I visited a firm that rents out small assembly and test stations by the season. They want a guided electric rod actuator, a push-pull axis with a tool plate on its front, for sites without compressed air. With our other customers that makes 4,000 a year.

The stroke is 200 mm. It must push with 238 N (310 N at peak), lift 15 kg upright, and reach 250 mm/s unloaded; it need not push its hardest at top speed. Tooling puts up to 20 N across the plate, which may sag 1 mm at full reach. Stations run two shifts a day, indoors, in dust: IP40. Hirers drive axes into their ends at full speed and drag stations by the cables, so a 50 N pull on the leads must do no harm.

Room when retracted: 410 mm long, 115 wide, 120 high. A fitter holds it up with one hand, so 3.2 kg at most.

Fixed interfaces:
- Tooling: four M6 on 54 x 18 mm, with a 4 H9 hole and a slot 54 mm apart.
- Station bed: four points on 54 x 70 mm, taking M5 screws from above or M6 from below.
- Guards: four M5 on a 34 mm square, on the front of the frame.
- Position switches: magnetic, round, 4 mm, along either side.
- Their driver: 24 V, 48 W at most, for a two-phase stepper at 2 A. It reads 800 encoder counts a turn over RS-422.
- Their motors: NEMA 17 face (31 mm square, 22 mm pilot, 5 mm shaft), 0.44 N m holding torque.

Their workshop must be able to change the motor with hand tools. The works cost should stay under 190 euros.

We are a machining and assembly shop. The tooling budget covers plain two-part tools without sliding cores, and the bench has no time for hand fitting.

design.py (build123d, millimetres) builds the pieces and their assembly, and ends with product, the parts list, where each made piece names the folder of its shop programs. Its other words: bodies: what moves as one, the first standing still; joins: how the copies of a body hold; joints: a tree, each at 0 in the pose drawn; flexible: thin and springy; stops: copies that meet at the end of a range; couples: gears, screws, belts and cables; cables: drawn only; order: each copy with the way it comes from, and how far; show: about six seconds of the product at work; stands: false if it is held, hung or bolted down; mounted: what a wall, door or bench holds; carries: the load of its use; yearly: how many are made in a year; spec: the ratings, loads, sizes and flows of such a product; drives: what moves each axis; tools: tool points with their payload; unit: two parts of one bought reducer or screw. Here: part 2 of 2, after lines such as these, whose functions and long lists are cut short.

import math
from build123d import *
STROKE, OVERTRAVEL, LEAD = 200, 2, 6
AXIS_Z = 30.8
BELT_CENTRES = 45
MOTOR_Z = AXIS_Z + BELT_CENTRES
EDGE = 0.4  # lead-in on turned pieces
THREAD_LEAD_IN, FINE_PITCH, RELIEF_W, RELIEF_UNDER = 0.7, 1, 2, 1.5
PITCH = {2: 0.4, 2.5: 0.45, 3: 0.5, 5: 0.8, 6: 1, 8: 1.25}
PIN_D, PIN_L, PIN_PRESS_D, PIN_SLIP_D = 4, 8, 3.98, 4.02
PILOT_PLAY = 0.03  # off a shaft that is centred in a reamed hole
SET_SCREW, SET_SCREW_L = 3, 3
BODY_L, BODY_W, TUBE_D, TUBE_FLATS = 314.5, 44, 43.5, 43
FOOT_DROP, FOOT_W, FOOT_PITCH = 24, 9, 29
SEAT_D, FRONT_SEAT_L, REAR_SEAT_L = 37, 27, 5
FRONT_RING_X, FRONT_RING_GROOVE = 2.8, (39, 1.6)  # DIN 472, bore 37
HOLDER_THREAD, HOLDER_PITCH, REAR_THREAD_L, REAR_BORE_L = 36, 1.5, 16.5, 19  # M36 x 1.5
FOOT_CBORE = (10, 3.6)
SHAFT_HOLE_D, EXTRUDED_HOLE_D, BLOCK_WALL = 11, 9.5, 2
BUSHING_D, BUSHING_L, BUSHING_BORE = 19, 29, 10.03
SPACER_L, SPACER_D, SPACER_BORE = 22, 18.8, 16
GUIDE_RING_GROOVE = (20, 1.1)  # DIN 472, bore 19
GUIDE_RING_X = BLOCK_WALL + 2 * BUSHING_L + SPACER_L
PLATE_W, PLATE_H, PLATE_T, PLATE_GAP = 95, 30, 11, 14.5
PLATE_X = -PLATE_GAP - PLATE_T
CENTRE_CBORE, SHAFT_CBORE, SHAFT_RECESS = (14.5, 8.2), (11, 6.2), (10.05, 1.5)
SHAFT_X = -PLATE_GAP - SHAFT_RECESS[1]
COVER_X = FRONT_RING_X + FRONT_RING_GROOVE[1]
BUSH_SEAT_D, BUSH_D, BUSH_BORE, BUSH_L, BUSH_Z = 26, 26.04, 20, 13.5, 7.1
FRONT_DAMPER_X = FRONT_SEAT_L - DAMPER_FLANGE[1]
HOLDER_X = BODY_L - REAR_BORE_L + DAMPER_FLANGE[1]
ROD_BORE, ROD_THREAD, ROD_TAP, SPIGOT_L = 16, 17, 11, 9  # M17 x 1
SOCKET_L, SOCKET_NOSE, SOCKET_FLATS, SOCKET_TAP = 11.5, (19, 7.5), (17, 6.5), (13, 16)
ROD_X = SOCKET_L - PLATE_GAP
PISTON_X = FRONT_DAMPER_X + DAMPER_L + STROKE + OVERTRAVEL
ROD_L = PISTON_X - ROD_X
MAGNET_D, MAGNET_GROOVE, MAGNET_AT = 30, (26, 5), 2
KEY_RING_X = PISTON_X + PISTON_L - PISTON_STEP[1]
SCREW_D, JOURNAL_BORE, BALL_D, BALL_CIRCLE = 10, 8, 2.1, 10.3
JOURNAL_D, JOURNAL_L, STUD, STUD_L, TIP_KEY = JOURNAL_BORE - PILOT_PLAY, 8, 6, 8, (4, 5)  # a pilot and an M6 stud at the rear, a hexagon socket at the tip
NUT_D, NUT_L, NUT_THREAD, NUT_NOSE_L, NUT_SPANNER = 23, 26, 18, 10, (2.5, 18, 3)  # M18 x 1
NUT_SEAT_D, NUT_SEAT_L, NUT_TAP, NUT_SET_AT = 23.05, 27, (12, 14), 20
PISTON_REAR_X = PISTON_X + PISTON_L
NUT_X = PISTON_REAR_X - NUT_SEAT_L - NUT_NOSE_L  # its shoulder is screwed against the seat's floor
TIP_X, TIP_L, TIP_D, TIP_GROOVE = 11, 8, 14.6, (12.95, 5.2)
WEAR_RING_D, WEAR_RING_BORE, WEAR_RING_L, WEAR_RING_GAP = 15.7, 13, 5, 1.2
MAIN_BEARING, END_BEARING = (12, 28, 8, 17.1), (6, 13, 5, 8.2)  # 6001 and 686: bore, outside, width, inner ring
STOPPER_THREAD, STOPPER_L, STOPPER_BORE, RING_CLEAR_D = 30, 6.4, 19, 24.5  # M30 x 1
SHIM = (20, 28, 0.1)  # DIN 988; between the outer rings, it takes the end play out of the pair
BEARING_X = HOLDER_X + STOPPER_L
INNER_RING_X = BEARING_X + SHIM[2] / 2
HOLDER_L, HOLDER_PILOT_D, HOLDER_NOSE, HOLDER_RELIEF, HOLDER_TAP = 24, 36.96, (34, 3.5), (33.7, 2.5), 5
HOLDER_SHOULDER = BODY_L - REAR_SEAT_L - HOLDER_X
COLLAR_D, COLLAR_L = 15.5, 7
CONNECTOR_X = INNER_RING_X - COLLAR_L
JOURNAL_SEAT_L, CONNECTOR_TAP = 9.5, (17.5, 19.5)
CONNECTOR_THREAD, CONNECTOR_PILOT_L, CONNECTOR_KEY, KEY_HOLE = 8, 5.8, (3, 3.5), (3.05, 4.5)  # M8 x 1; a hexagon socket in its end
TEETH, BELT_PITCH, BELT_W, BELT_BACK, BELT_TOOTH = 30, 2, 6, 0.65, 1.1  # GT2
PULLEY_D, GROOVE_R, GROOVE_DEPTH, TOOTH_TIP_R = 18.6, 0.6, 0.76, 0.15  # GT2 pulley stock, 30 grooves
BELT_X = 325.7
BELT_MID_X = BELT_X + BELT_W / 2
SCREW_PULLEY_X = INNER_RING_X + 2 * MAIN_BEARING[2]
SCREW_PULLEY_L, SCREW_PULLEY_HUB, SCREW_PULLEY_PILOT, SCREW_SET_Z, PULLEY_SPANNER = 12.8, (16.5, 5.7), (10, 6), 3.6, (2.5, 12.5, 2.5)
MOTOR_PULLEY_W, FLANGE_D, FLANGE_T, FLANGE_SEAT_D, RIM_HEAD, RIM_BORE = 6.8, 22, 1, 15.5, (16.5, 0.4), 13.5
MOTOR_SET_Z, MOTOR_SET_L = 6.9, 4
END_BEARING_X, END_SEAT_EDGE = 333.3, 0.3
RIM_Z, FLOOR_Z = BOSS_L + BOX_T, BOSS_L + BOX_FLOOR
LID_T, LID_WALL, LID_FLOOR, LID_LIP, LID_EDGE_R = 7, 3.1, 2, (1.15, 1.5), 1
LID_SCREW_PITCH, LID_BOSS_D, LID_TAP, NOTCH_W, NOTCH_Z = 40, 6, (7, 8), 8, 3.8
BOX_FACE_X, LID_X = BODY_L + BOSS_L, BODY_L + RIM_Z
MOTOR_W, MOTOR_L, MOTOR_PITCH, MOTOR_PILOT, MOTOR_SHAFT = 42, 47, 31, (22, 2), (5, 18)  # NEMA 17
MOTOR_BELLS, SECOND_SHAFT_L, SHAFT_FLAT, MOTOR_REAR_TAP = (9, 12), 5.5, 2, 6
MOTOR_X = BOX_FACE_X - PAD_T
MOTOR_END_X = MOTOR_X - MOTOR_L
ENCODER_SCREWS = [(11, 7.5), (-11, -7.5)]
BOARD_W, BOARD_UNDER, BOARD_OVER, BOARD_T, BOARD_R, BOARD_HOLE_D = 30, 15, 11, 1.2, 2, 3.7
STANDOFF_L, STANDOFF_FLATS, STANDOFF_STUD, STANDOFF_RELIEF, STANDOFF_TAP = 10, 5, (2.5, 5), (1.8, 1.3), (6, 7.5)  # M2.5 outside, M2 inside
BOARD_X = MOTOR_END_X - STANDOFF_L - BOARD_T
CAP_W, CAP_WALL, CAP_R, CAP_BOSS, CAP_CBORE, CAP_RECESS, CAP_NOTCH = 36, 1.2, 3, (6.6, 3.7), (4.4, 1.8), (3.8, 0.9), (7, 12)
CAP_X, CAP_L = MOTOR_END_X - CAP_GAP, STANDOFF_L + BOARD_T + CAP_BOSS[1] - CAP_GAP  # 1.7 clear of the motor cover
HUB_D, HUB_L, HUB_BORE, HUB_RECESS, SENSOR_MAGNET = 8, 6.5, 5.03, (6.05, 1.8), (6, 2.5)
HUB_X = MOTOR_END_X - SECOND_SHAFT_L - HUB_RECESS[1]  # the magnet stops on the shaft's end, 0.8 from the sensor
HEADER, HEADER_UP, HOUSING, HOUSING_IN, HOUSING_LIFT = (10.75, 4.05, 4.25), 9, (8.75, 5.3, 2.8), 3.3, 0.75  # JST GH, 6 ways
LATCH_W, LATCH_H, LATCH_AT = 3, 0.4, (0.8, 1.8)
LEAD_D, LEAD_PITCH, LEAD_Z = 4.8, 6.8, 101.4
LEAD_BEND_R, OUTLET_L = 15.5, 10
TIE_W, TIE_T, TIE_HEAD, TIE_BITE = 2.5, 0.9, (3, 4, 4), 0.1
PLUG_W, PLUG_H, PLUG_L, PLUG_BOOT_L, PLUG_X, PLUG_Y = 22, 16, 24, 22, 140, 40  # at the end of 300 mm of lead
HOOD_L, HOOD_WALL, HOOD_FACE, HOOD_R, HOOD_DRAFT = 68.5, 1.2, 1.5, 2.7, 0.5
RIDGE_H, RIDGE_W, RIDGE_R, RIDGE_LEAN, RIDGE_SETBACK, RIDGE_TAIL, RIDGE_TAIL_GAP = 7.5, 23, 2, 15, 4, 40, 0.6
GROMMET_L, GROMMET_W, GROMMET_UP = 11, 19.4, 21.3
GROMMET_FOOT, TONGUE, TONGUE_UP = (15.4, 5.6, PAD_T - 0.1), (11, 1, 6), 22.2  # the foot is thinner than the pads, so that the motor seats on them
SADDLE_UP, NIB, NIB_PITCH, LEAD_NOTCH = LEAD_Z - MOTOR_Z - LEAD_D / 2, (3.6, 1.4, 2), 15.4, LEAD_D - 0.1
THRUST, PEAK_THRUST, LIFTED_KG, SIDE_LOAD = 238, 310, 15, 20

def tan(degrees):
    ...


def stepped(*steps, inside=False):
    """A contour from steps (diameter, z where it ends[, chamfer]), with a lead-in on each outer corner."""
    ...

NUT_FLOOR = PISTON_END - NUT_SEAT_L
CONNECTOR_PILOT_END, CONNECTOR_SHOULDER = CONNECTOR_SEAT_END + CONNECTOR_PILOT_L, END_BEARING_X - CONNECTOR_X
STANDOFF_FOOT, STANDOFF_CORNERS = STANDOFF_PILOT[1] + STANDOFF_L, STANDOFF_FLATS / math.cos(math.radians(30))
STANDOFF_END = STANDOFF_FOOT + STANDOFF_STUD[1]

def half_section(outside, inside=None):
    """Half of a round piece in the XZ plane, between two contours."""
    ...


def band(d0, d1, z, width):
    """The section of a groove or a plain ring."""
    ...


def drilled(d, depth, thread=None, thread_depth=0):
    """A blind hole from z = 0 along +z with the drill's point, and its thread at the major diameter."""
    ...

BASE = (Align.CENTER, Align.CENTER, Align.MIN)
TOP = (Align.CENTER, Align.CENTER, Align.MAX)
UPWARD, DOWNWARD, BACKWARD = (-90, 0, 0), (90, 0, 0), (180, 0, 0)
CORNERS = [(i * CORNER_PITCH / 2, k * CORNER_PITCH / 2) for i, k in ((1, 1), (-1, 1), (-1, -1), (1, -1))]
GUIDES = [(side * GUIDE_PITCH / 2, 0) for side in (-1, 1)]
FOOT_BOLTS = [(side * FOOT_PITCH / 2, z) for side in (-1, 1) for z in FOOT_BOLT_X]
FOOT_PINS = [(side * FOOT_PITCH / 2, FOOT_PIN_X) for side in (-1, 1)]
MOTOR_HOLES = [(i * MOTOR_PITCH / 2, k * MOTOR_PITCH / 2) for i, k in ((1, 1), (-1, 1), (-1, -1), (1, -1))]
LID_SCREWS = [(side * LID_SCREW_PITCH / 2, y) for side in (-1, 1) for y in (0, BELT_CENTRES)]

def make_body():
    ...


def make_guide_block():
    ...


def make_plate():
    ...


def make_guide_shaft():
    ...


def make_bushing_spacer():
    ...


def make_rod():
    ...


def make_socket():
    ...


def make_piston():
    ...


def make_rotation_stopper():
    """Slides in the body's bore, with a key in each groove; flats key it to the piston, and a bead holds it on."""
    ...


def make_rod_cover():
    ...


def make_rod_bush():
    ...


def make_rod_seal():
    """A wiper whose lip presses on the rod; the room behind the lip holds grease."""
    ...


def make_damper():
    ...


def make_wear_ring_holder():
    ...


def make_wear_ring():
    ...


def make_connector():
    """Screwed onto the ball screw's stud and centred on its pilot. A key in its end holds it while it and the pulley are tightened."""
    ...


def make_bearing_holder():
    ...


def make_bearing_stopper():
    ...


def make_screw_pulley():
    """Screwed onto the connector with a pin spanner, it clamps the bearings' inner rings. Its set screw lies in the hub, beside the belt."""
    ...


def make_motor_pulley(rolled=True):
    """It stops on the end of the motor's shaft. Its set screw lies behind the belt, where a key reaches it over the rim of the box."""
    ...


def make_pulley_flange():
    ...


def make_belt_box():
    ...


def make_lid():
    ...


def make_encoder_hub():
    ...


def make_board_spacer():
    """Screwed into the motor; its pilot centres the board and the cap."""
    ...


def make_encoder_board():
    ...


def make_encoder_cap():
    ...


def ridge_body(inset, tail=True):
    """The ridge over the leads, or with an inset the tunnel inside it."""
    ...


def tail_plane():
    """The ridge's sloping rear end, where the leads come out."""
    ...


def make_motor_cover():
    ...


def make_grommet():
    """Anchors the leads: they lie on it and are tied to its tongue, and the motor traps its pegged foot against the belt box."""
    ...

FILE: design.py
def make_lead_seal():
    """Laid over the leads from above, it fills the ridge round them. A groove across its underside takes the grommet's nibs."""
    tunnel = ridge_body(HOOD_WALL + 0.05, tail=False)
    with BuildPart() as seal:
        with BuildSketch():
            with Locations((0, SADDLE_UP)):
                Rectangle(RIDGE_W, 2 * RIDGE_H, align=(Align.CENTER, Align.MIN))
        extrude(amount=-GROMMET_L)
        add(tunnel, mode=Mode.INTERSECT)
        split(bisect_by=tail_plane(), keep=Keep.BOTTOM)
        with BuildSketch():
            with Locations((0, LEAD_Z - MOTOR_Z)), GridLocations(LEAD_PITCH, 0, 2, 1):
                Circle(LEAD_NOTCH / 2)
                Rectangle(LEAD_NOTCH, RIDGE_H, align=(Align.CENTER, Align.MAX))
        extrude(amount=-GROMMET_L, mode=Mode.SUBTRACT)
        with Locations((0, SADDLE_UP, -GROMMET_L / 2)):
            Box(RIDGE_W, NIB[1], NIB[2], align=(Align.CENTER, Align.MIN, Align.CENTER), mode=Mode.SUBTRACT)
    return seal.part


# ---- Bought parts
def make_ball_screw():
    """Rolled screw with a right-hand raceway and soft, machined ends."""
    raceway = CONNECTOR_X - TIP_X
    with BuildPart() as turn:
        with BuildLine() as path:
            Helix(LEAD, LEAD, BALL_CIRCLE / 2)
        with BuildSketch(Plane.XZ):
            with Locations((BALL_CIRCLE / 2, 0)):
                Circle(BALL_D / 2)
        sweep(path=path.line, is_frenet=True)
    with BuildPart() as screw:
        revolve(half_section(stepped((JOURNAL_D, TIP_L), (SCREW_D, raceway, 0), (JOURNAL_D, raceway + JOURNAL_L), (STUD, raceway + JOURNAL_L + STUD_L))))
        revolve(band(STUD - RELIEF_UNDER, SCREW_D, raceway + JOURNAL_L, RELIEF_W), mode=Mode.SUBTRACT)
        with Locations([Location((0, 0, TIP_L + 1.5 + k * LEAD), (0, 0, 30)) for k in range(int((raceway - TIP_L - 3) / LEAD))]):
            add(turn.part, mode=Mode.SUBTRACT)
        with BuildSketch():
            RegularPolygon(TIP_KEY[0] / 2, 6, major_radius=False)
        extrude(amount=TIP_KEY[1], mode=Mode.SUBTRACT)
    return screw.part


def make_ball_nut():
    """A cylindrical nut with a threaded nose, and two holes for a pin spanner in its rear face."""
    (d, pitch, depth), end = NUT_SPANNER, NUT_NOSE_L + NUT_L
    with BuildPart() as nut:
        revolve(half_section(stepped((NUT_THREAD, NUT_NOSE_L, THREAD_LEAD_IN), (NUT_D, end)), stepped((SCREW_D + 0.1, end), inside=True)))
        revolve(band(NUT_THREAD - RELIEF_UNDER, NUT_D, NUT_NOSE_L - RELIEF_W, RELIEF_W), mode=Mode.SUBTRACT)
        with Locations((0, 0, end)), GridLocations(pitch, 0, 2, 1):
            add(drilled(d, depth), BACKWARD, mode=Mode.SUBTRACT)
    return nut.part


def make_ball_bushing():
    with BuildPart() as bushing:
        revolve(half_section(stepped((BUSHING_D - 0.01, BUSHING_L)), stepped((BUSHING_BORE, BUSHING_L, 0.3), inside=True)))
        for z in (3.5, BUSHING_L - 4.8):
            revolve(band(BUSHING_D - 1, BUSHING_D + 1, z, 1.3), mode=Mode.SUBTRACT)
        for z in (0, BUSHING_L - 0.5):
            revolve(band(0, SPACER_BORE - 1, z, 0.5), mode=Mode.SUBTRACT)
    return bushing.part


def make_inner_ring(bore, outside, width, ring):
    with BuildPart() as inner:
        revolve(half_section(stepped((ring, width, 0)), stepped((bore, width, 0.3), inside=True)))
    return inner.part


def make_outer_ring(bore, outside, width, ring):
    """With its balls and shields, which lie a little below the faces."""
    land = outside - (outside - ring) * 0.4
    with BuildPart() as outer:
        revolve(half_section(stepped((outside, width, 0.3)), stepped((land, 0.3, 0), (ring + 0.4, width - 0.3, 0), (land, width, 0), inside=True)))
    return outer.part


def make_retaining_ring(groove_d, thick, back, lug_d):
    """DIN 472, as it sits in its groove, with the gap down."""
    lug_r = groove_d / 2 - lug_d / 2 - (groove_d - 19) / 20 - 0.1
    with BuildPart() as ring:
        with BuildSketch():
            Circle(groove_d / 2)
            with Locations((0, -back / 5)):
                Circle(groove_d / 2 - back * 0.8, mode=Mode.SUBTRACT)
            with PolarLocations(lug_r, 2, -90 - 24, 96):
                Circle(lug_d / 2)
                Circle(lug_d / 5, mode=Mode.SUBTRACT)
            Polygon((0, 0), (-groove_d * tan(17), -groove_d), (groove_d * tan(17), -groove_d), align=None, mode=Mode.SUBTRACT)
        extrude(amount=thick)
    return ring.part


def make_piston_magnet():
    with BuildPart() as magnet:
        revolve(band(MAGNET_GROOVE[0], MAGNET_D, 0, MAGNET_GROOVE[1] - 0.1))
        Box(1, MAGNET_D, MAGNET_GROOVE[1], align=(Align.CENTER, Align.MIN, Align.MIN), mode=Mode.SUBTRACT)
    return magnet.part


def make_belt():
    span_teeth = int((BELT_CENTRES - 8) / BELT_PITCH)
    with BuildPart() as belt:
        with BuildSketch():
            with Locations((0, BELT_CENTRES / 2)):
                SlotCenterToCenter(BELT_CENTRES, PULLEY_D + 2 * BELT_BACK, rotation=90)
                SlotCenterToCenter(BELT_CENTRES, PULLEY_D, rotation=90, mode=Mode.SUBTRACT)
                with GridLocations(PULLEY_D - 0.4, BELT_PITCH, 2, span_teeth):
                    Circle(BELT_TOOTH / 2)
        extrude(amount=BELT_W)
    return belt.part


def make_motor():
    """The stepper's case: z = 0 at its flange, the shaft toward +z."""
    front, rear = MOTOR_BELLS
    with BuildPart() as motor:
        for z, length, corner in ((0, front, 3), (-front, MOTOR_L - front - rear, 8.5), (rear - MOTOR_L, rear, 3)):
            with BuildSketch(Plane.XY.offset(z)) as frame:
                Rectangle(MOTOR_W, MOTOR_W)
                chamfer(frame.vertices(), corner)
            extrude(amount=-length)
        with Locations([(x, y, -front) for x, y in MOTOR_HOLES]):
            Cylinder(2.4, MOTOR_L - front - rear, align=TOP)
        Cylinder(MOTOR_PILOT[0] / 2, MOTOR_PILOT[1], align=BASE)
        with BuildSketch(Plane.XY.offset(1 - MOTOR_L)):  # outlet of the motor lead
            with Locations((LEAD_PITCH / 2, LEAD_Z - MOTOR_Z)):
                Circle(LEAD_D / 2 + 0.2)
                Rectangle(LEAD_D + 0.4, RIDGE_H, align=(Align.CENTER, Align.MAX))
        extrude(amount=OUTLET_L)
        with Locations((0, 0, -front)):
            Cylinder(13, MOTOR_L - front - rear, align=TOP, mode=Mode.SUBTRACT)
        Hole(MOTOR_SHAFT[0] / 2 + 0.03)
        with Locations(MOTOR_HOLES):
            Cylinder(3 / 2, 5, align=TOP, mode=Mode.SUBTRACT)
        with Locations([(x, y, -MOTOR_L) for x, y in ENCODER_SCREWS]):
            Cylinder(STANDOFF_STUD[0] / 2, MOTOR_REAR_TAP, align=BASE, mode=Mode.SUBTRACT)
    return motor.part


def make_motor_rotor():
    d, length = MOTOR_SHAFT
    with BuildPart() as rotor:
        with Locations((0, 0, length)):
            Cylinder(d / 2, length + MOTOR_L + SECOND_SHAFT_L, align=TOP)
        chamfer(rotor.edges().filter_by(GeomType.CIRCLE), 0.6)
        with Locations((0, 0, -MOTOR_BELLS[0] - 0.05)):
            Cylinder(12.8, MOTOR_L - sum(MOTOR_BELLS) - 0.1, align=TOP)
        with Locations((0, SHAFT_FLAT, length)):
            Box(d, d, length - 4, align=(Align.CENTER, Align.MIN, Align.MAX), mode=Mode.SUBTRACT)
    return rotor.part


def make_encoder_socket():
    """J1, on the board at z = 0, with its mouth at y = 0. The plug's latch enters the window in its roof."""
    with BuildPart() as socket:
        Box(*HEADER, align=(Align.CENTER, Align.MAX, Align.MIN))
        with Locations((0, 0, HOUSING_LIFT - 0.05)):
            Box(HOUSING[0] + 0.1, HOUSING_IN, HOUSING[2] + 0.1, align=(Align.CENTER, Align.MAX, Align.MIN), mode=Mode.SUBTRACT)
        with Locations((0, -LATCH_AT[0], HOUSING_LIFT)):
            Box(LATCH_W + 0.2, LATCH_AT[1] - LATCH_AT[0], HEADER[2], align=(Align.CENTER, Align.MAX, Align.MIN), mode=Mode.SUBTRACT)
    return socket.part


def make_encoder_plug():
    top = HOUSING_LIFT + HOUSING[2]
    with BuildPart() as plug:
        with Locations((0, -HOUSING_IN, HOUSING_LIFT)):
            Box(*HOUSING, align=(Align.CENTER, Align.MIN, Align.MIN))
        with BuildSketch(Plane.YZ):
            Polygon((-LATCH_AT[1], top), (-LATCH_AT[0] - 0.05, top), (-LATCH_AT[0] - 0.05, top + LATCH_H), (-LATCH_AT[0] - 0.25, top + LATCH_H), align=None)
        extrude(amount=LATCH_W / 2, both=True)
    return plug.part


def make_cable_tie():
    """Drawn tight round both leads and the grommet's tongue, with its head against the grommet at z = 0."""
    r = LEAD_D / 2 - TIE_BITE
    half, high = LEAD_PITCH / 2 + r, LEAD_Z - MOTOR_Z + r - TONGUE_UP
    with BuildSketch() as loop:
        with Locations((0, TONGUE_UP)):
            Rectangle(2 * half, high, align=(Align.CENTER, Align.MIN))
        fillet(loop.vertices().group_by(Axis.Y)[-1], r)
    with BuildPart() as tie:
        with BuildSketch(Plane.XY.offset(-TIE_HEAD[2] / 2)):
            offset(loop.sketch, TIE_T)
            add(loop.sketch, mode=Mode.SUBTRACT)
        extrude(amount=TIE_W / 2, both=True)
        with Locations((half, TONGUE_UP - TIE_T / 2)):
            Box(*TIE_HEAD, align=(Align.MIN, Align.MIN, Align.MAX))
    return tie.part


def make_plug():
    """Keyed 12-way plug with its boot; the mouth is at z = 0."""
    with BuildPart() as plug:
        with BuildSketch():
            RectangleRounded(PLUG_W, PLUG_H, 2)
        extrude(amount=PLUG_L)
        with BuildSketch(Plane.XY.offset(PLUG_L)):
            RectangleRounded(PLUG_W, PLUG_H, 2)
        with BuildSketch(Plane.XY.offset(PLUG_L + PLUG_BOOT_L * 0.6)) as neck:
            RectangleRounded(LEAD_PITCH + LEAD_D + 2, LEAD_D + 2, 3)
        loft()
        extrude(neck.sketch, PLUG_BOOT_L * 0.4)
        with BuildSketch():
            RectangleRounded(PLUG_W - 3, PLUG_H - 3, 1)
            with Locations((3, PLUG_H / 2 - 2)):
                Rectangle(2, 2, mode=Mode.SUBTRACT)
            with GridLocations(2.5, 5, 6, 2):
                Rectangle(0.8, 0.8, mode=Mode.SUBTRACT)
        extrude(amount=8, mode=Mode.SUBTRACT)
    return plug.part


def shank(d, length):
    return [(d * 0.76, -length), (d, d * 0.12 - length), (d, 0)]


def make_cap_screw(d, length):
    head, key = {5: (8.5, 4), 6: (10, 5), 8: (13, 6)}[d]
    with BuildPart() as screw:
        revolve(half_section([*shank(d, length), (head, 0), (head, d * 0.9), (head * 0.9, d)]))
        with BuildSketch(Plane.XY.offset(d)):
            RegularPolygon(key / 2, 6, major_radius=False, rotation=30)
        extrude(amount=-d * 0.55, mode=Mode.SUBTRACT)
    return screw.part


def make_round_head_screw(d, length, head, high, key=None):
    """A button head with a hexagon socket, or without a key a pan head with a cross recess."""
    rim = high * (0.15 if key else 0.45)
    with BuildPart() as screw:
        with BuildSketch(Plane.XZ):
            with BuildLine():
                Polyline((head * 0.25, high), (0, high), (0, -length), *[(w / 2, z) for w, z in shank(d, length)], (head / 2, 0), (head / 2, rim))
                RadiusArc((head / 2, rim), (head * 0.25, high), -head * 0.5)
            make_face()
        revolve()
        with BuildSketch(Plane.XY.offset(high)):
            if key:
                RegularPolygon(key / 2, 6, major_radius=False)
            else:
                Rectangle(d * 0.9, d * 0.22)
                Rectangle(d * 0.22, d * 0.9)
        extrude(amount=-high * 0.6, mode=Mode.SUBTRACT)
    return screw.part


def make_set_screw(length):
    with BuildPart() as screw:
        revolve(half_section(shank(SET_SCREW, length)))
        with BuildSketch():
            RegularPolygon(1.5 / 2, 6, major_radius=False)
        extrude(amount=-2, mode=Mode.SUBTRACT)
    return screw.part


def make_pin(d, length, edge=EDGE):
    with BuildPart() as pin:
        revolve(half_section(stepped((d, length, edge))))
    return pin.part


def make_sleeve(bore, d, length):
    with BuildPart() as sleeve:
        revolve(band(bore, d, 0, length))
    return sleeve.part


def at(x, across=0, up=0):
    """A piece with its z toward the rear, at x and so far off the rod's axis."""
    return Location((x, across, AXIS_Z + up), (90, 90, 0))


def on_motor(x, across=0, up=0):
    return at(x, across, BELT_CENTRES + up)


FLIP = Rotation(BACKWARD)

if __name__ == "__main__":
    shaft, bushing, spacer, damper, flange = make_guide_shaft(), make_ball_bushing(), make_bushing_spacer(), make_damper(), make_pulley_flange()
    guide_ring = make_retaining_ring(GUIDE_RING_GROOVE[0], 1, 2.2, 3.6)
    inner, outer, pin = make_inner_ring(*MAIN_BEARING), make_outer_ring(*MAIN_BEARING), make_pin(PIN_D, PIN_L)
    shaft_screw, box_screw, block_bolt = make_cap_screw(6, 16), make_cap_screw(5, 20), make_round_head_screw(5, 10, 9.5, 2.75, key=3)
    pan_screw, encoder_screw = make_round_head_screw(3, 10, 5.6, 2.4), make_round_head_screw(2, 6, 4, 1.6)
    washer, standoff, set_screw = make_sleeve(3.2, 7, 0.5), make_board_spacer(), make_set_screw(SET_SCREW_L)
    assembly = Compound(children=[
        at(0) * make_body(),  # Body-1
        at(0) * make_guide_block(),  # Guide block-1
        *[Location((x, y, AXIS_Z - FOOT_DROP - PIN_L / 2)) * pin for y, x in FOOT_PINS],  # Locating pin
        *[Location((x, y, FOOT_CBORE[1]), BACKWARD) * block_bolt for y, x in FOOT_BOLTS],  # Block bolt
        *[at(x, y) * bushing for y, _ in GUIDES for x in (BLOCK_WALL, GUIDE_RING_X - BUSHING_L)],  # Ball bushing
        *[at(BLOCK_WALL + BUSHING_L, y) * spacer for y, _ in GUIDES],  # Bushing spacer
        *[at(GUIDE_RING_X + 0.05, y) * guide_ring for y, _ in GUIDES],  # Bushing retaining ring
        *[at(SHAFT_X, y) * shaft for y, _ in GUIDES],  # Guide shaft
        at(PLATE_X) * make_plate(),  # Plate-1
        *[at(PLATE_X + SHAFT_CBORE[1], y) * FLIP * shaft_screw for y, _ in GUIDES],  # Shaft screw
        at(PLATE_X + CENTRE_CBORE[1]) * FLIP * make_cap_screw(8, 12),  # Centre screw-1
        at(-PLATE_GAP) * make_socket(),  # Socket-1
        at(ROD_X) * make_rod(),  # Rod-1
        at(PISTON_X - SPIGOT_L) * make_piston(),  # Piston-1
        at(PISTON_X + MAGNET_AT + 0.05) * make_piston_magnet(),  # Piston magnet-1
        at(KEY_RING_X) * make_rotation_stopper(),  # Rotation stopper-1
        at(NUT_X) * make_ball_nut(),  # Ball nut-1
        Location((PISTON_REAR_X - NUT_SET_AT, 0, AXIS_Z + NUT_D / 2 + SET_SCREW_L)) * set_screw,  # Nut set screw-1
        at(COVER_X - 1.5) * make_retaining_ring(FRONT_RING_GROOVE[0], 1.5, 3.6, 5.4),  # Front retaining ring-1
        at(COVER_X) * make_rod_cover(),  # Rod cover-1
        at(COVER_X) * make_rod_seal(),  # Rod seal-1
        at(COVER_X + BUSH_Z) * make_rod_bush(),  # Rod bush-1
        at(FRONT_DAMPER_X) * damper,  # Damper-1
        at(HOLDER_X) * FLIP * damper,  # Damper-2
        at(TIP_X) * make_ball_screw(),  # Ball screw-1
        at(TIP_X) * make_wear_ring_holder(),  # Wear ring holder-1
        at(TIP_X + (TIP_L - WEAR_RING_L) / 2) * make_wear_ring(),  # Wear ring-1
        at(CONNECTOR_X) * make_connector(),  # Connector-1
        Location((CONNECTOR_X + COLLAR_L / 2, 0, AXIS_Z + JOURNAL_D / 2 + SET_SCREW_L)) * set_screw,  # Connector set screw-1
        at(HOLDER_X) * make_bearing_holder(),  # Bearing holder-1
        at(HOLDER_X) * make_bearing_stopper(),  # Bearing stopper-1
        *[at(INNER_RING_X + k * MAIN_BEARING[2]) * inner for k in (0, 1)],  # Screw bearing inner
        *[at(BEARING_X + k * (MAIN_BEARING[2] + SHIM[2])) * outer for k in (0, 1)],  # Screw bearing outer
        at(BEARING_X + MAIN_BEARING[2]) * make_sleeve(*SHIM),  # Preload shim-1
        at(END_BEARING_X) * make_inner_ring(*END_BEARING),  # End bearing inner-1
        at(END_BEARING_X) * make_outer_ring(*END_BEARING),  # End bearing outer-1
        at(SCREW_PULLEY_X) * make_screw_pulley(),  # Screw pulley-1
        Location((SCREW_PULLEY_X + SCREW_SET_Z, 0, AXIS_Z + (SCREW_PULLEY_PILOT[0] - PILOT_PLAY) / 2 + SET_SCREW_L)) * set_screw,  # Screw pulley set screw-1
        at(BODY_L) * make_belt_box(),  # Belt box-1
        *[at(BODY_L + FLOOR_Z, *spot) * box_screw for spot in CORNERS],  # Box screw
        at(BELT_X) * make_belt(),  # Belt-1
        at(LID_X) * make_lid(),  # Lid-1
        *[at(LID_X + NOTCH_Z, *spot) * pan_screw for spot in LID_SCREWS],  # Lid screw
        on_motor(MOTOR_X) * make_motor(),  # Motor-1
        on_motor(MOTOR_X) * make_motor_rotor(),  # Motor rotor-1
        *[on_motor(BODY_L + FLOOR_Z, *spot) * washer for spot in MOTOR_HOLES],  # Motor washer
        *[on_motor(BODY_L + FLOOR_Z + 0.5, *spot) * pan_screw for spot in MOTOR_HOLES],  # Motor screw
        on_motor(BELT_MID_X) * make_motor_pulley(),  # Motor pulley-1
        *[on_motor(BELT_MID_X) * turn * Location((0, 0, MOTOR_PULLEY_W / 2)) * flange for turn in (FLIP, Location())],  # Pulley flange
        Location((BELT_MID_X + MOTOR_SET_Z, 0, MOTOR_Z + SHAFT_FLAT + MOTOR_SET_L)) * make_set_screw(MOTOR_SET_L),  # Motor pulley set screw-1
        on_motor(HUB_X) * make_encoder_hub(),  # Encoder hub-1
        on_motor(HUB_X + HUB_RECESS[1] - SENSOR_MAGNET[1]) * make_pin(*SENSOR_MAGNET, 0.2),  # Encoder magnet-1
        *[on_motor(MOTOR_END_X - STANDOFF_FOOT, *spot) * standoff for spot in ENCODER_SCREWS],  # Board spacer
        on_motor(BOARD_X) * make_encoder_board(),  # Encoder board-1
        on_motor(BOARD_X + BOARD_T, -LEAD_PITCH / 2, HEADER_UP) * make_encoder_socket(),  # Encoder socket-1
        on_motor(BOARD_X + BOARD_T, -LEAD_PITCH / 2, HEADER_UP) * make_encoder_plug(),  # Encoder plug-1
        on_motor(CAP_X) * make_encoder_cap(),  # Encoder cap-1
        *[on_motor(CAP_X - CAP_L + CAP_CBORE[1], *spot) * FLIP * encoder_screw for spot in ENCODER_SCREWS],  # Encoder screw
        on_motor(BOX_FACE_X) * make_grommet(),  # Grommet-1
        on_motor(BOX_FACE_X) * make_lead_seal(),  # Lead seal-1
        on_motor(BOX_FACE_X - GROMMET_L) * make_cable_tie(),  # Cable tie-1
        on_motor(BOX_FACE_X) * make_motor_cover(),  # Motor cover-1
        at(PLUG_X, PLUG_Y, PLUG_H / 2 - AXIS_Z) * make_plug(),  # Plug-1
    ])


# ---- The product
def made(name, material, finish, **more):
    return {name: {"folder": name.lower().replace(" ", "_"), "material": material, "finish": finish, **more}}


def thread(male, d, pitch, start, end):
    return {"male": male, "d": d, "pitch": pitch, "from": start, "to": end}


def fine(male, d, z0, z1, pitch=FINE_PITCH):
    return thread(male, d, pitch, [0, 0, z0], [0, 0, z1])


def copies(name, count):
    return [f"{name}-{k + 1}" for k in range(count)]


def put(names, way=None, travel=30, **more):
    return {"put": [names] if isinstance(names, str) else names, **({"from": way, "travel": travel} if way else {}), **more}


def lead(side, start):
    """From under the ridge over the lid, and down to the plug at the far side."""
    y, r, turn = side * LEAD_PITCH / 2, LEAD_BEND_R, LID_X + LID_T - 3
    points = [*start, ([BOX_FACE_X - GROMMET_L - TONGUE[2], y, LEAD_Z], REAR), ([turn, y, LEAD_Z], REAR), ([turn + r + 1, y, LEAD_Z - r - 1], DOWN),
              ([turn + r + 1, PLUG_Y + y, PLUG_H / 2 + r + 1], DOWN), ([turn, PLUG_Y + y, PLUG_H / 2], FRONT), ([PLUG_X + PLUG_L + PLUG_BOOT_L, PLUG_Y + y, PLUG_H / 2], FRONT)]
    return {"d": LEAD_D, "finish": "#e6e6e6 plastic", "through": [["frame", point, way] for point, way in points]}


FRONT, REAR, UP, DOWN, FAR = [-1, 0, 0], [1, 0, 0], [0, 0, 1], [0, 0, -1], [0, 1, 0]
ALUMINIUM, PROFILE = "aluminium 6061-T6", "aluminium 6063-T6"
ANODISED, CASE_PAINT, COVER_COLOUR = "anodised aluminium", "#2e2e2e paint", "#928d7e plastic"
MOTOR = "hybrid stepper motor NEMA 17, 42 x 47, 2 phases, 24 V 2 A, 0.44 N m, shafts 5 x 18 with flat and 5 x 5.5, rear face tapped for an encoder"
BALL_SCREW = "ball screw 10 x 6, rolled, C7, 58 HRC, end play 0.02, with machined ends and a cylindrical nut with M18 x 1 nose"
PRECOATED = "with pre-applied thread lock DIN 267-27"  # for the screws that clamp less than one diameter; they are renewed once undone
STUD_Z = CONNECTOR_X - TIP_X + JOURNAL_L
ENCODER_LEAD_UP = HEADER_UP + HOUSING[1] - HOUSING_IN
ENCODER_LEAD = [BOARD_X + BOARD_T + HOUSING_LIFT + HOUSING[2] / 2, -LEAD_PITCH / 2, MOTOR_Z + ENCODER_LEAD_UP]

product = {
    "name": "Guided electric rod actuator, size 25, 200 mm stroke",
    "yearly": 4000,
    "pieces": {
        **made("Body", PROFILE, ANODISED, threads=[fine(False, HOLDER_THREAD, BODY_L - REAR_SEAT_L, BODY_L - REAR_THREAD_L, HOLDER_PITCH)]),
        **made("Guide block", PROFILE, ANODISED),
        **made("Plate", ALUMINIUM, ANODISED),
        **made("Guide shaft", "bearing steel 100Cr6", "steel"),
        **made("Bushing spacer", ALUMINIUM, "aluminium"),
        **made("Rod", "stainless steel 304", "chrome", threads=[fine(False, ROD_THREAD, 0, ROD_TAP), fine(False, ROD_THREAD, ROD_L, ROD_L - ROD_TAP)]),
        **made("Socket", "free-cutting steel 11SMnPb30", "nickel", threads=[fine(True, ROD_THREAD, SOCKET_L + RELIEF_W, SOCKET_L + SPIGOT_L)]),
        **made("Piston", ALUMINIUM, "aluminium", threads=[fine(True, ROD_THREAD, 0, SPIGOT_L - RELIEF_W), fine(False, NUT_THREAD, NUT_FLOOR, NUT_FLOOR - NUT_TAP[0])]),
        **made("Rotation stopper", "acetal (POM)", "white plastic"),
        **made("Rod cover", ALUMINIUM, ANODISED),
        **made("Rod bush", "phosphor bronze", "bronze"),
        **made("Rod seal", "rubber NBR", "black rubber"),
        **made("Damper", "TPU", "#c9973a plastic"),
        **made("Wear ring holder", "stainless steel 303", "stainless steel"),
        **made("Wear ring", "acetal (POM)", "white plastic", flexible=True),
        **made("Connector", "free-cutting steel 11SMnPb30", "nickel", threads=[fine(True, CONNECTOR_THREAD, CONNECTOR_PILOT_END + RELIEF_UNDER, CONNECTOR_SHOULDER),
                                                                             fine(False, STUD, JOURNAL_SEAT_L, CONNECTOR_TAP[0])]),
        **made("Bearing holder", ALUMINIUM, "aluminium", threads=[fine(True, HOLDER_THREAD, HOLDER_NOSE[1], HOLDER_SHOULDER - HOLDER_RELIEF[1], HOLDER_PITCH),
                                                                  fine(False, STOPPER_THREAD, 0, HOLDER_TAP)]),
        **made("Bearing stopper", ALUMINIUM, "aluminium", threads=[fine(True, STOPPER_THREAD, 0, STOPPER_L - 2)]),
        **made("Screw pulley", ALUMINIUM, "aluminium", threads=[fine(False, CONNECTOR_THREAD, SCREW_PULLEY_PILOT[1], SCREW_PULLEY_L)]),
        **made("Motor pulley", ALUMINIUM, "aluminium", set=True),
        **made("Pulley flange", "aluminium 5052-H32", "aluminium"),
        **made("Belt box", "aluminium A380", CASE_PAINT),
        **made("Lid", "aluminium A380", CASE_PAINT),
        **made("Encoder hub", "brass C360", "brass"),
        **made("Board spacer", "brass C360", "brass", threads=[thread(True, STANDOFF_STUD[0], PITCH[2.5], [0, 0, STANDOFF_FOOT + STANDOFF_RELIEF[1]], [0, 0, STANDOFF_END])]),
        **made("Encoder board", "FR4", "green plastic"),
        **made("Encoder cap", "PC-ABS", "black plastic"),
        **made("Motor cover", "PC-ABS", COVER_COLOUR),
        **made("Grommet", "PA6", COVER_COLOUR),
        **made("Lead seal", "TPE", COVER_COLOUR),
        "Motor": {"bought": MOTOR, "finish": "dark grey paint", "material": "steel", "grams": 285,
                  "threads": [*[thread(False, 3, PITCH[3], [x, y, 0], [x, y, -5]) for x, y in MOTOR_HOLES],
                              *[thread(False, STANDOFF_STUD[0], PITCH[2.5], [x, y, -MOTOR_L], [x, y, MOTOR_REAR_TAP - MOTOR_L]) for x, y in ENCODER_SCREWS]]},
        "Motor rotor": {"bought": MOTOR, "finish": "steel", "material": "steel", "grams": 65},
        "Ball screw": {"bought": BALL_SCREW, "finish": "steel", "material": "steel", "grams": 160, "threads": [fine(True, STUD, STUD_Z + RELIEF_W, STUD_Z + STUD_L)]},

        "Ball nut": {"bought": BALL_SCREW, "finish": "steel", "material": "steel", "grams": 75, "threads": [fine(True, NUT_THREAD, 0, NUT_NOSE_L - RELIEF_W)]},
        "Ball bushing": {"bought": "linear ball bushing LM10UU, 10 x 19 x 29", "finish": "steel", "material": "steel", "grams": 30},
        "Screw bearing inner": {"bought": "BEARING 6001"},
        "Screw bearing outer": {"bought": "BEARING 6001"},
        "Preload shim": {"bought": "shim ring DIN 988 20 x 28 x 0.1", "finish": "steel", "material": "steel", "grams": 0.24},
        "End bearing inner": {"bought": "BEARING 686"},
        "End bearing outer": {"bought": "BEARING 686"},
        "Belt": {"bought": "timing belt GT2, 150 x 6, glass cord", "finish": "black rubber", "material": "rubber", "grams": 1.2},
        "Front retaining ring": {"bought": "circlip DIN 472 37 x 1.5", "finish": "blackened steel", "material": "spring steel", "grams": 3.8, "flexible": True},
        "Bushing retaining ring": {"bought": "circlip DIN 472 19 x 1", "finish": "blackened steel", "material": "spring steel", "grams": 0.8, "flexible": True},
        "Piston magnet": {"bought": "split ring magnet 30 x 26 x 5, rubber-bonded ferrite", "finish": "#4a3b32 plastic", "material": "rubber", "grams": 3.4},
        "Encoder magnet": {"bought": "disc magnet 6 x 2.5, NdFeB N35H, diametrally magnetised", "finish": "nickel", "material": "steel", "grams": 0.53},
        "Encoder socket": {"bought": "JST GH socket SM06B-GHS-TB, 6 ways, 1 A", "finish": "white plastic", "material": "PA6", "grams": 0.2},
        "Encoder plug": {"bought": "JST GH latching plug GHR-06V-S, 6 ways, 1 A", "finish": "white plastic", "material": "PA6", "grams": 0.2},
        "Cable tie": {"bought": "cable tie 2.5 x 100, heat-stabilised, 80 N", "finish": "black plastic", "material": "PA6", "grams": 0.15, "flexible": True},
        "Plug": {"bought": "keyed 12-way cable plug with boot, 2.5 mm pitch, 3 A a contact", "finish": "black plastic", "material": "PA6", "grams": 12},
        "Locating pin": {"bought": "ISO2338 4x8"},
        "Block bolt": {"bought": f"ISO7380 M5x10 {PRECOATED}"},
        "Shaft screw": {"bought": f"ISO4762 M6x16 {PRECOATED}", "finish": "nickel"},
        "Centre screw": {"bought": f"ISO4762 M8x12 {PRECOATED}", "finish": "nickel"},
        "Box screw": {"bought": "ISO4762 M5x20"},
        "Lid screw": {"bought": "ISO7045 M3x10", "finish": "nickel"},
        "Motor screw": {"bought": "ISO7045 M3x10"},
        "Motor washer": {"bought": "ISO7089 M3"},
        "Encoder screw": {"bought": "ISO7045 M2x6"},
        "Nut set screw": {"bought": "ISO4026 M3x3"},
        "Connector set screw": {"bought": "ISO4026 M3x3"},
        "Screw pulley set screw": {"bought": "ISO4026 M3x3"},
        "Motor pulley set screw": {"bought": "ISO4026 M3x4"},
    },
    "bodies": {
        "frame": ["Body-1", "Guide block-1"],
        "slide": ["Plate-1", *copies("Guide shaft", 2), *copies("Shaft screw", 2), "Centre screw-1", "Socket-1", "Rod-1", "Piston-1",
                  "Piston magnet-1", "Rotation stopper-1", "Ball nut-1", "Nut set screw-1"],
        "screw": ["Ball screw-1", "Wear ring holder-1", "Wear ring-1", "Connector-1", "Connector set screw-1", *copies("Screw bearing inner", 2),
                  "End bearing inner-1", "Screw pulley-1", "Screw pulley set screw-1"],
        "rotor": ["Motor rotor-1", "Motor pulley-1", *copies("Pulley flange", 2), "Motor pulley set screw-1", "Encoder hub-1", "Encoder magnet-1"],
    },
    "joins": [
        *[[name, "Guide block-1", "press"] for name in copies("Locating pin", 2)],
        *[[name, "Guide block-1", "snap"] for name in copies("Bushing retaining ring", 2)],
        *[["Motor pulley-1", name, "stake"] for name in copies("Pulley flange", 2)],
        ["Front retaining ring-1", "Body-1", "snap"],
        ["Rod bush-1", "Rod cover-1", "press"],
        ["Rotation stopper-1", "Piston-1", "snap"],
        ["Rod-1", "Piston-1", "glue"],  # screwed and bonded
        ["Socket-1", "Rod-1", "glue"],  # screwed and bonded
        ["Wear ring holder-1", "Ball screw-1", "glue"],
        ["Wear ring-1", "Wear ring holder-1", "snap"],
        *[[name, "Connector-1", "press"] for name in [*copies("Screw bearing inner", 2), "End bearing inner-1"]],
        ["Encoder hub-1", "Motor rotor-1", "glue"],
        ["Encoder magnet-1", "Encoder hub-1", "glue"],
        ["Encoder socket-1", "Encoder board-1", "solder"],
        ["Encoder plug-1", "Encoder socket-1", "snap"],
        ["Cable tie-1", "Grommet-1", "tie"],
        ["Motor cover-1", "Belt box-1", "snap"],
    ],
    "joints": [
        {"name": "stroke", "type": "slide", "on": "frame", "moves": "slide", "at": [0, 0, AXIS_Z], "axis": FRONT, "range": [-OVERTRAVEL, STROKE + OVERTRAVEL]},
        {"name": "screw", "type": "hinge", "on": "frame", "moves": "screw", "at": [BEARING_X + MAIN_BEARING[2], 0, AXIS_Z], "axis": REAR},
        {"name": "motor", "type": "hinge", "on": "frame", "moves": "rotor", "at": [MOTOR_X, 0, MOTOR_Z], "axis": REAR},
    ],
    "stops": [{"joint": "stroke", "at": -OVERTRAVEL, "between": ["Piston-1", "Damper-2"]},
              {"joint": "stroke", "at": STROKE + OVERTRAVEL, "between": ["Piston-1", "Damper-1"]}],
    "couples": [{"follows": "screw", "drive": "stroke", "ratio": 360 / LEAD, "between": ["Ball screw-1", "Ball nut-1"], "unit": True},
                {"follows": "motor", "drive": "screw", "between": ["Motor pulley-1", "Screw pulley-1"], "belt": "Belt-1"}],
    # 0.27 N m through the 1:1 belt and the 6 mm lead give 238 N; 0.35 N m at pull-out give 310 N; 2,500 rpm give 250 mm/s.
    # This version has no lock: without motor current the screw runs back, so an upright load sinks. It is set down or propped before the power goes off.
    "drives": [{"joint": "stroke", "by": ["Motor-1", "Motor rotor-1"], "rated": THRUST, "peak": PEAK_THRUST, "speed": 250, "brake": False}],
    # The payload acts along the rod: it is lifted upright, or pushed on a guide of its own. Across the rod the plate is rated for SIDE_LOAD,
    # which at full stroke puts 57 N on each front bushing and sags the shafts 0.6 mm.
    "tools": [{"on": "Plate-1", "at": [PLATE_X, 0, AXIS_Z], "payload_kg": LIFTED_KG}],
    # Rails, both from the separate driver through the plug: motor phases A and B, 24 V chopped to 2 A (1 A at rest, unloaded); encoder supply, 5 V, 0.2 A.
    # Motor: the driver's two bridges, by the motor lead (4 x 0.34 mm2) and plug contacts 1 to 4 (3 A each).
    # Encoder: the driver's RS-422 inputs, by the encoder lead (6 x 0.14 mm2: 5 V, 0 V, A, /A, B, /B) from the encoder plug in J1 to contacts 7 to 12.
    # The stop input and the current limit are in the driver, and cut both bridges. There is no brake and no fan.
    "cables": [lead(1, [([MOTOR_END_X + 1 + OUTLET_L, LEAD_PITCH / 2, LEAD_Z], REAR)]),
               lead(-1, [(ENCODER_LEAD, UP), ([ENCODER_LEAD[0] + LEAD_Z - ENCODER_LEAD[2], -LEAD_PITCH / 2, LEAD_Z], REAR)])],
    # The block bolts and the plate's three screws come coated with their lock. Removable thread locker goes on the ball nut, the connector, the screw pulley,
    # the bearing holder and stopper, the set screws and the other screws, but not on the two in the encoder cap, whose PC-ABS it would crack.
    "order": [
        put("Guide block-1"),
        put(["Ball bushing-1", "Ball bushing-3"], REAR, 90),
        put(copies("Bushing spacer", 2), REAR, 60),
        put(["Ball bushing-2", "Ball bushing-4"], REAR, 40),
        put(copies("Bushing retaining ring", 2), REAR, 10),
        put(copies("Locating pin", 2), UP, 45),
        put("Body-1", UP, 45),
        put(copies("Block bolt", 4), DOWN, 20),
        {"group": "tip", "steps": [put("Wear ring holder-1"), put("Wear ring-1", FRONT, 10)]},
        {"group": "support", "steps": [
            put("Bearing holder-1"), put(["Screw bearing inner-2", "Screw bearing outer-2"], FRONT, 30), put("Preload shim-1", FRONT, 20),
            put(["Screw bearing inner-1", "Screw bearing outer-1"], FRONT, 20), put("Bearing stopper-1", FRONT, 10), put("Damper-2", FRONT, 10)]},
        {"group": "cartridge", "steps": [
            put(["Ball screw-1", "Ball nut-1"]),
            put("Piston-1", FRONT, 290),  # 12 N m, by its flats against a pin spanner in the nut
            put("Nut set screw-1", UP, 20), put("Piston magnet-1", FRONT, 240), put("Rotation stopper-1", REAR, 45),
            put("Connector-1", REAR, 20),  # 3 N m, with a key in its end and one in the screw's tip
            put("Connector set screw-1", UP, 20),
            put("@support", REAR, 50),  # pressed on by the inner rings, through the holder's open end
            put("Screw pulley-1", REAR, 25),  # 3 N m, with a pin spanner against the key: 1.5 kN on the inner rings
            put("Screw pulley set screw-1", UP, 20), put("@tip", FRONT, 15), put("Rod-1", FRONT, 230), put("Socket-1", FRONT, 15)]},
        put("@cartridge", REAR, 340),  # the holder is screwed home with a pin spanner
        put("Damper-1", FRONT, 50),
        {"group": "rod cover", "steps": [put("Rod cover-1"), put("Rod seal-1", REAR, 25), put("Rod bush-1", REAR, 20)]},
        put("@rod cover", FRONT, 50),
        put("Front retaining ring-1", FRONT, 25),
        put("Belt box-1", REAR, 30),
        put(["End bearing inner-1", "End bearing outer-1"], REAR, 10),  # it centres the box before the screws are tightened
        put(copies("Box screw", 4), REAR, 35),
        put("Grommet-1", FRONT, 10),
        {"group": "magnet", "steps": [put("Encoder hub-1"), put("Encoder magnet-1", FRONT, 10)]},
        {"group": "board", "steps": [put("Encoder board-1"), put("Encoder socket-1", REAR, 10), put("Encoder plug-1", UP, 10)]},  # its sensor is already set to 800 counts
        {"group": "motor", "steps": [
            put(["Motor-1", "Motor rotor-1"]), put("@magnet", FRONT, 10), put(copies("Board spacer", 2), FRONT, 15), put("@board", FRONT, 15),
            put("Encoder cap-1", FRONT, 20), put(copies("Encoder screw", 2), FRONT, 15)]},
        put("@motor", FRONT, 30),
        put(copies("Motor washer", 4), REAR, 15),
        put(copies("Motor screw", 4), REAR, 20),
        # Pulley and belt slide on together with the motor 1.7 down its slots, so the belt never climbs a flange; then the motor is drawn up to 20 N a span
        # and tightened. They come off the same way, and a spare belt loops over the loose pulley.
        {"group": "pulley", "steps": [put("Motor pulley-1"), put("Pulley flange-1", FRONT, 10), put("Belt-1", REAR, 20), put("Pulley flange-2", REAR, 10)]},
        put("@pulley", REAR, 20),
        put("Motor pulley set screw-1", UP, 30),
        put("Lid-1", REAR, 10),
        put(copies("Lid screw", 4), REAR, 20),
        put(copies("Guide shaft", 2), FRONT, 320),
        put("Plate-1", FRONT, 10),
        put([*copies("Shaft screw", 2), "Centre screw-1"], FRONT, 30),
        put("Lead seal-1", UP, 10),
        put("Cable tie-1", in_place="tied"),
        put("Motor cover-1", FRONT, 75),
        put("Plug-1", FAR, 30),
    ],
    "show": [{"move": {"stroke": STROKE}, "seconds": 1.5}, {"move": {"stroke": STROKE * 0.4}, "seconds": 1},
             {"move": {"stroke": STROKE * 0.75}, "seconds": 0.8}, {"move": {"stroke": STROKE * 0.9}, "seconds": 1.2, "steady": True},
             {"move": {"stroke": 0}, "seconds": 1.5}],
    "carries": [{"on": ["Plate-1"], "newtons": THRUST, "way": REAR}, {"on": ["Plate-1"], "newtons": SIDE_LOAD, "way": DOWN}],
    "stands": False,
    "mounted": ["Guide block-1"],
    "spec": {"grams": 2850, "size": [366.5, 103, 106.3], "volts": 24, "watts": 48, "ip": 40,
             "work": [{"drive": "stroke", "by": "motor", "out": "stroke", "travel": STROKE, "newtons": THRUST, "rated": PEAK_THRUST}],
             "mates": [["Plate-1", "M6"], ["Guide block-1", "M6"], ["Body-1", "M5"], ["Belt box-1", "NEMA 17"]]},
}
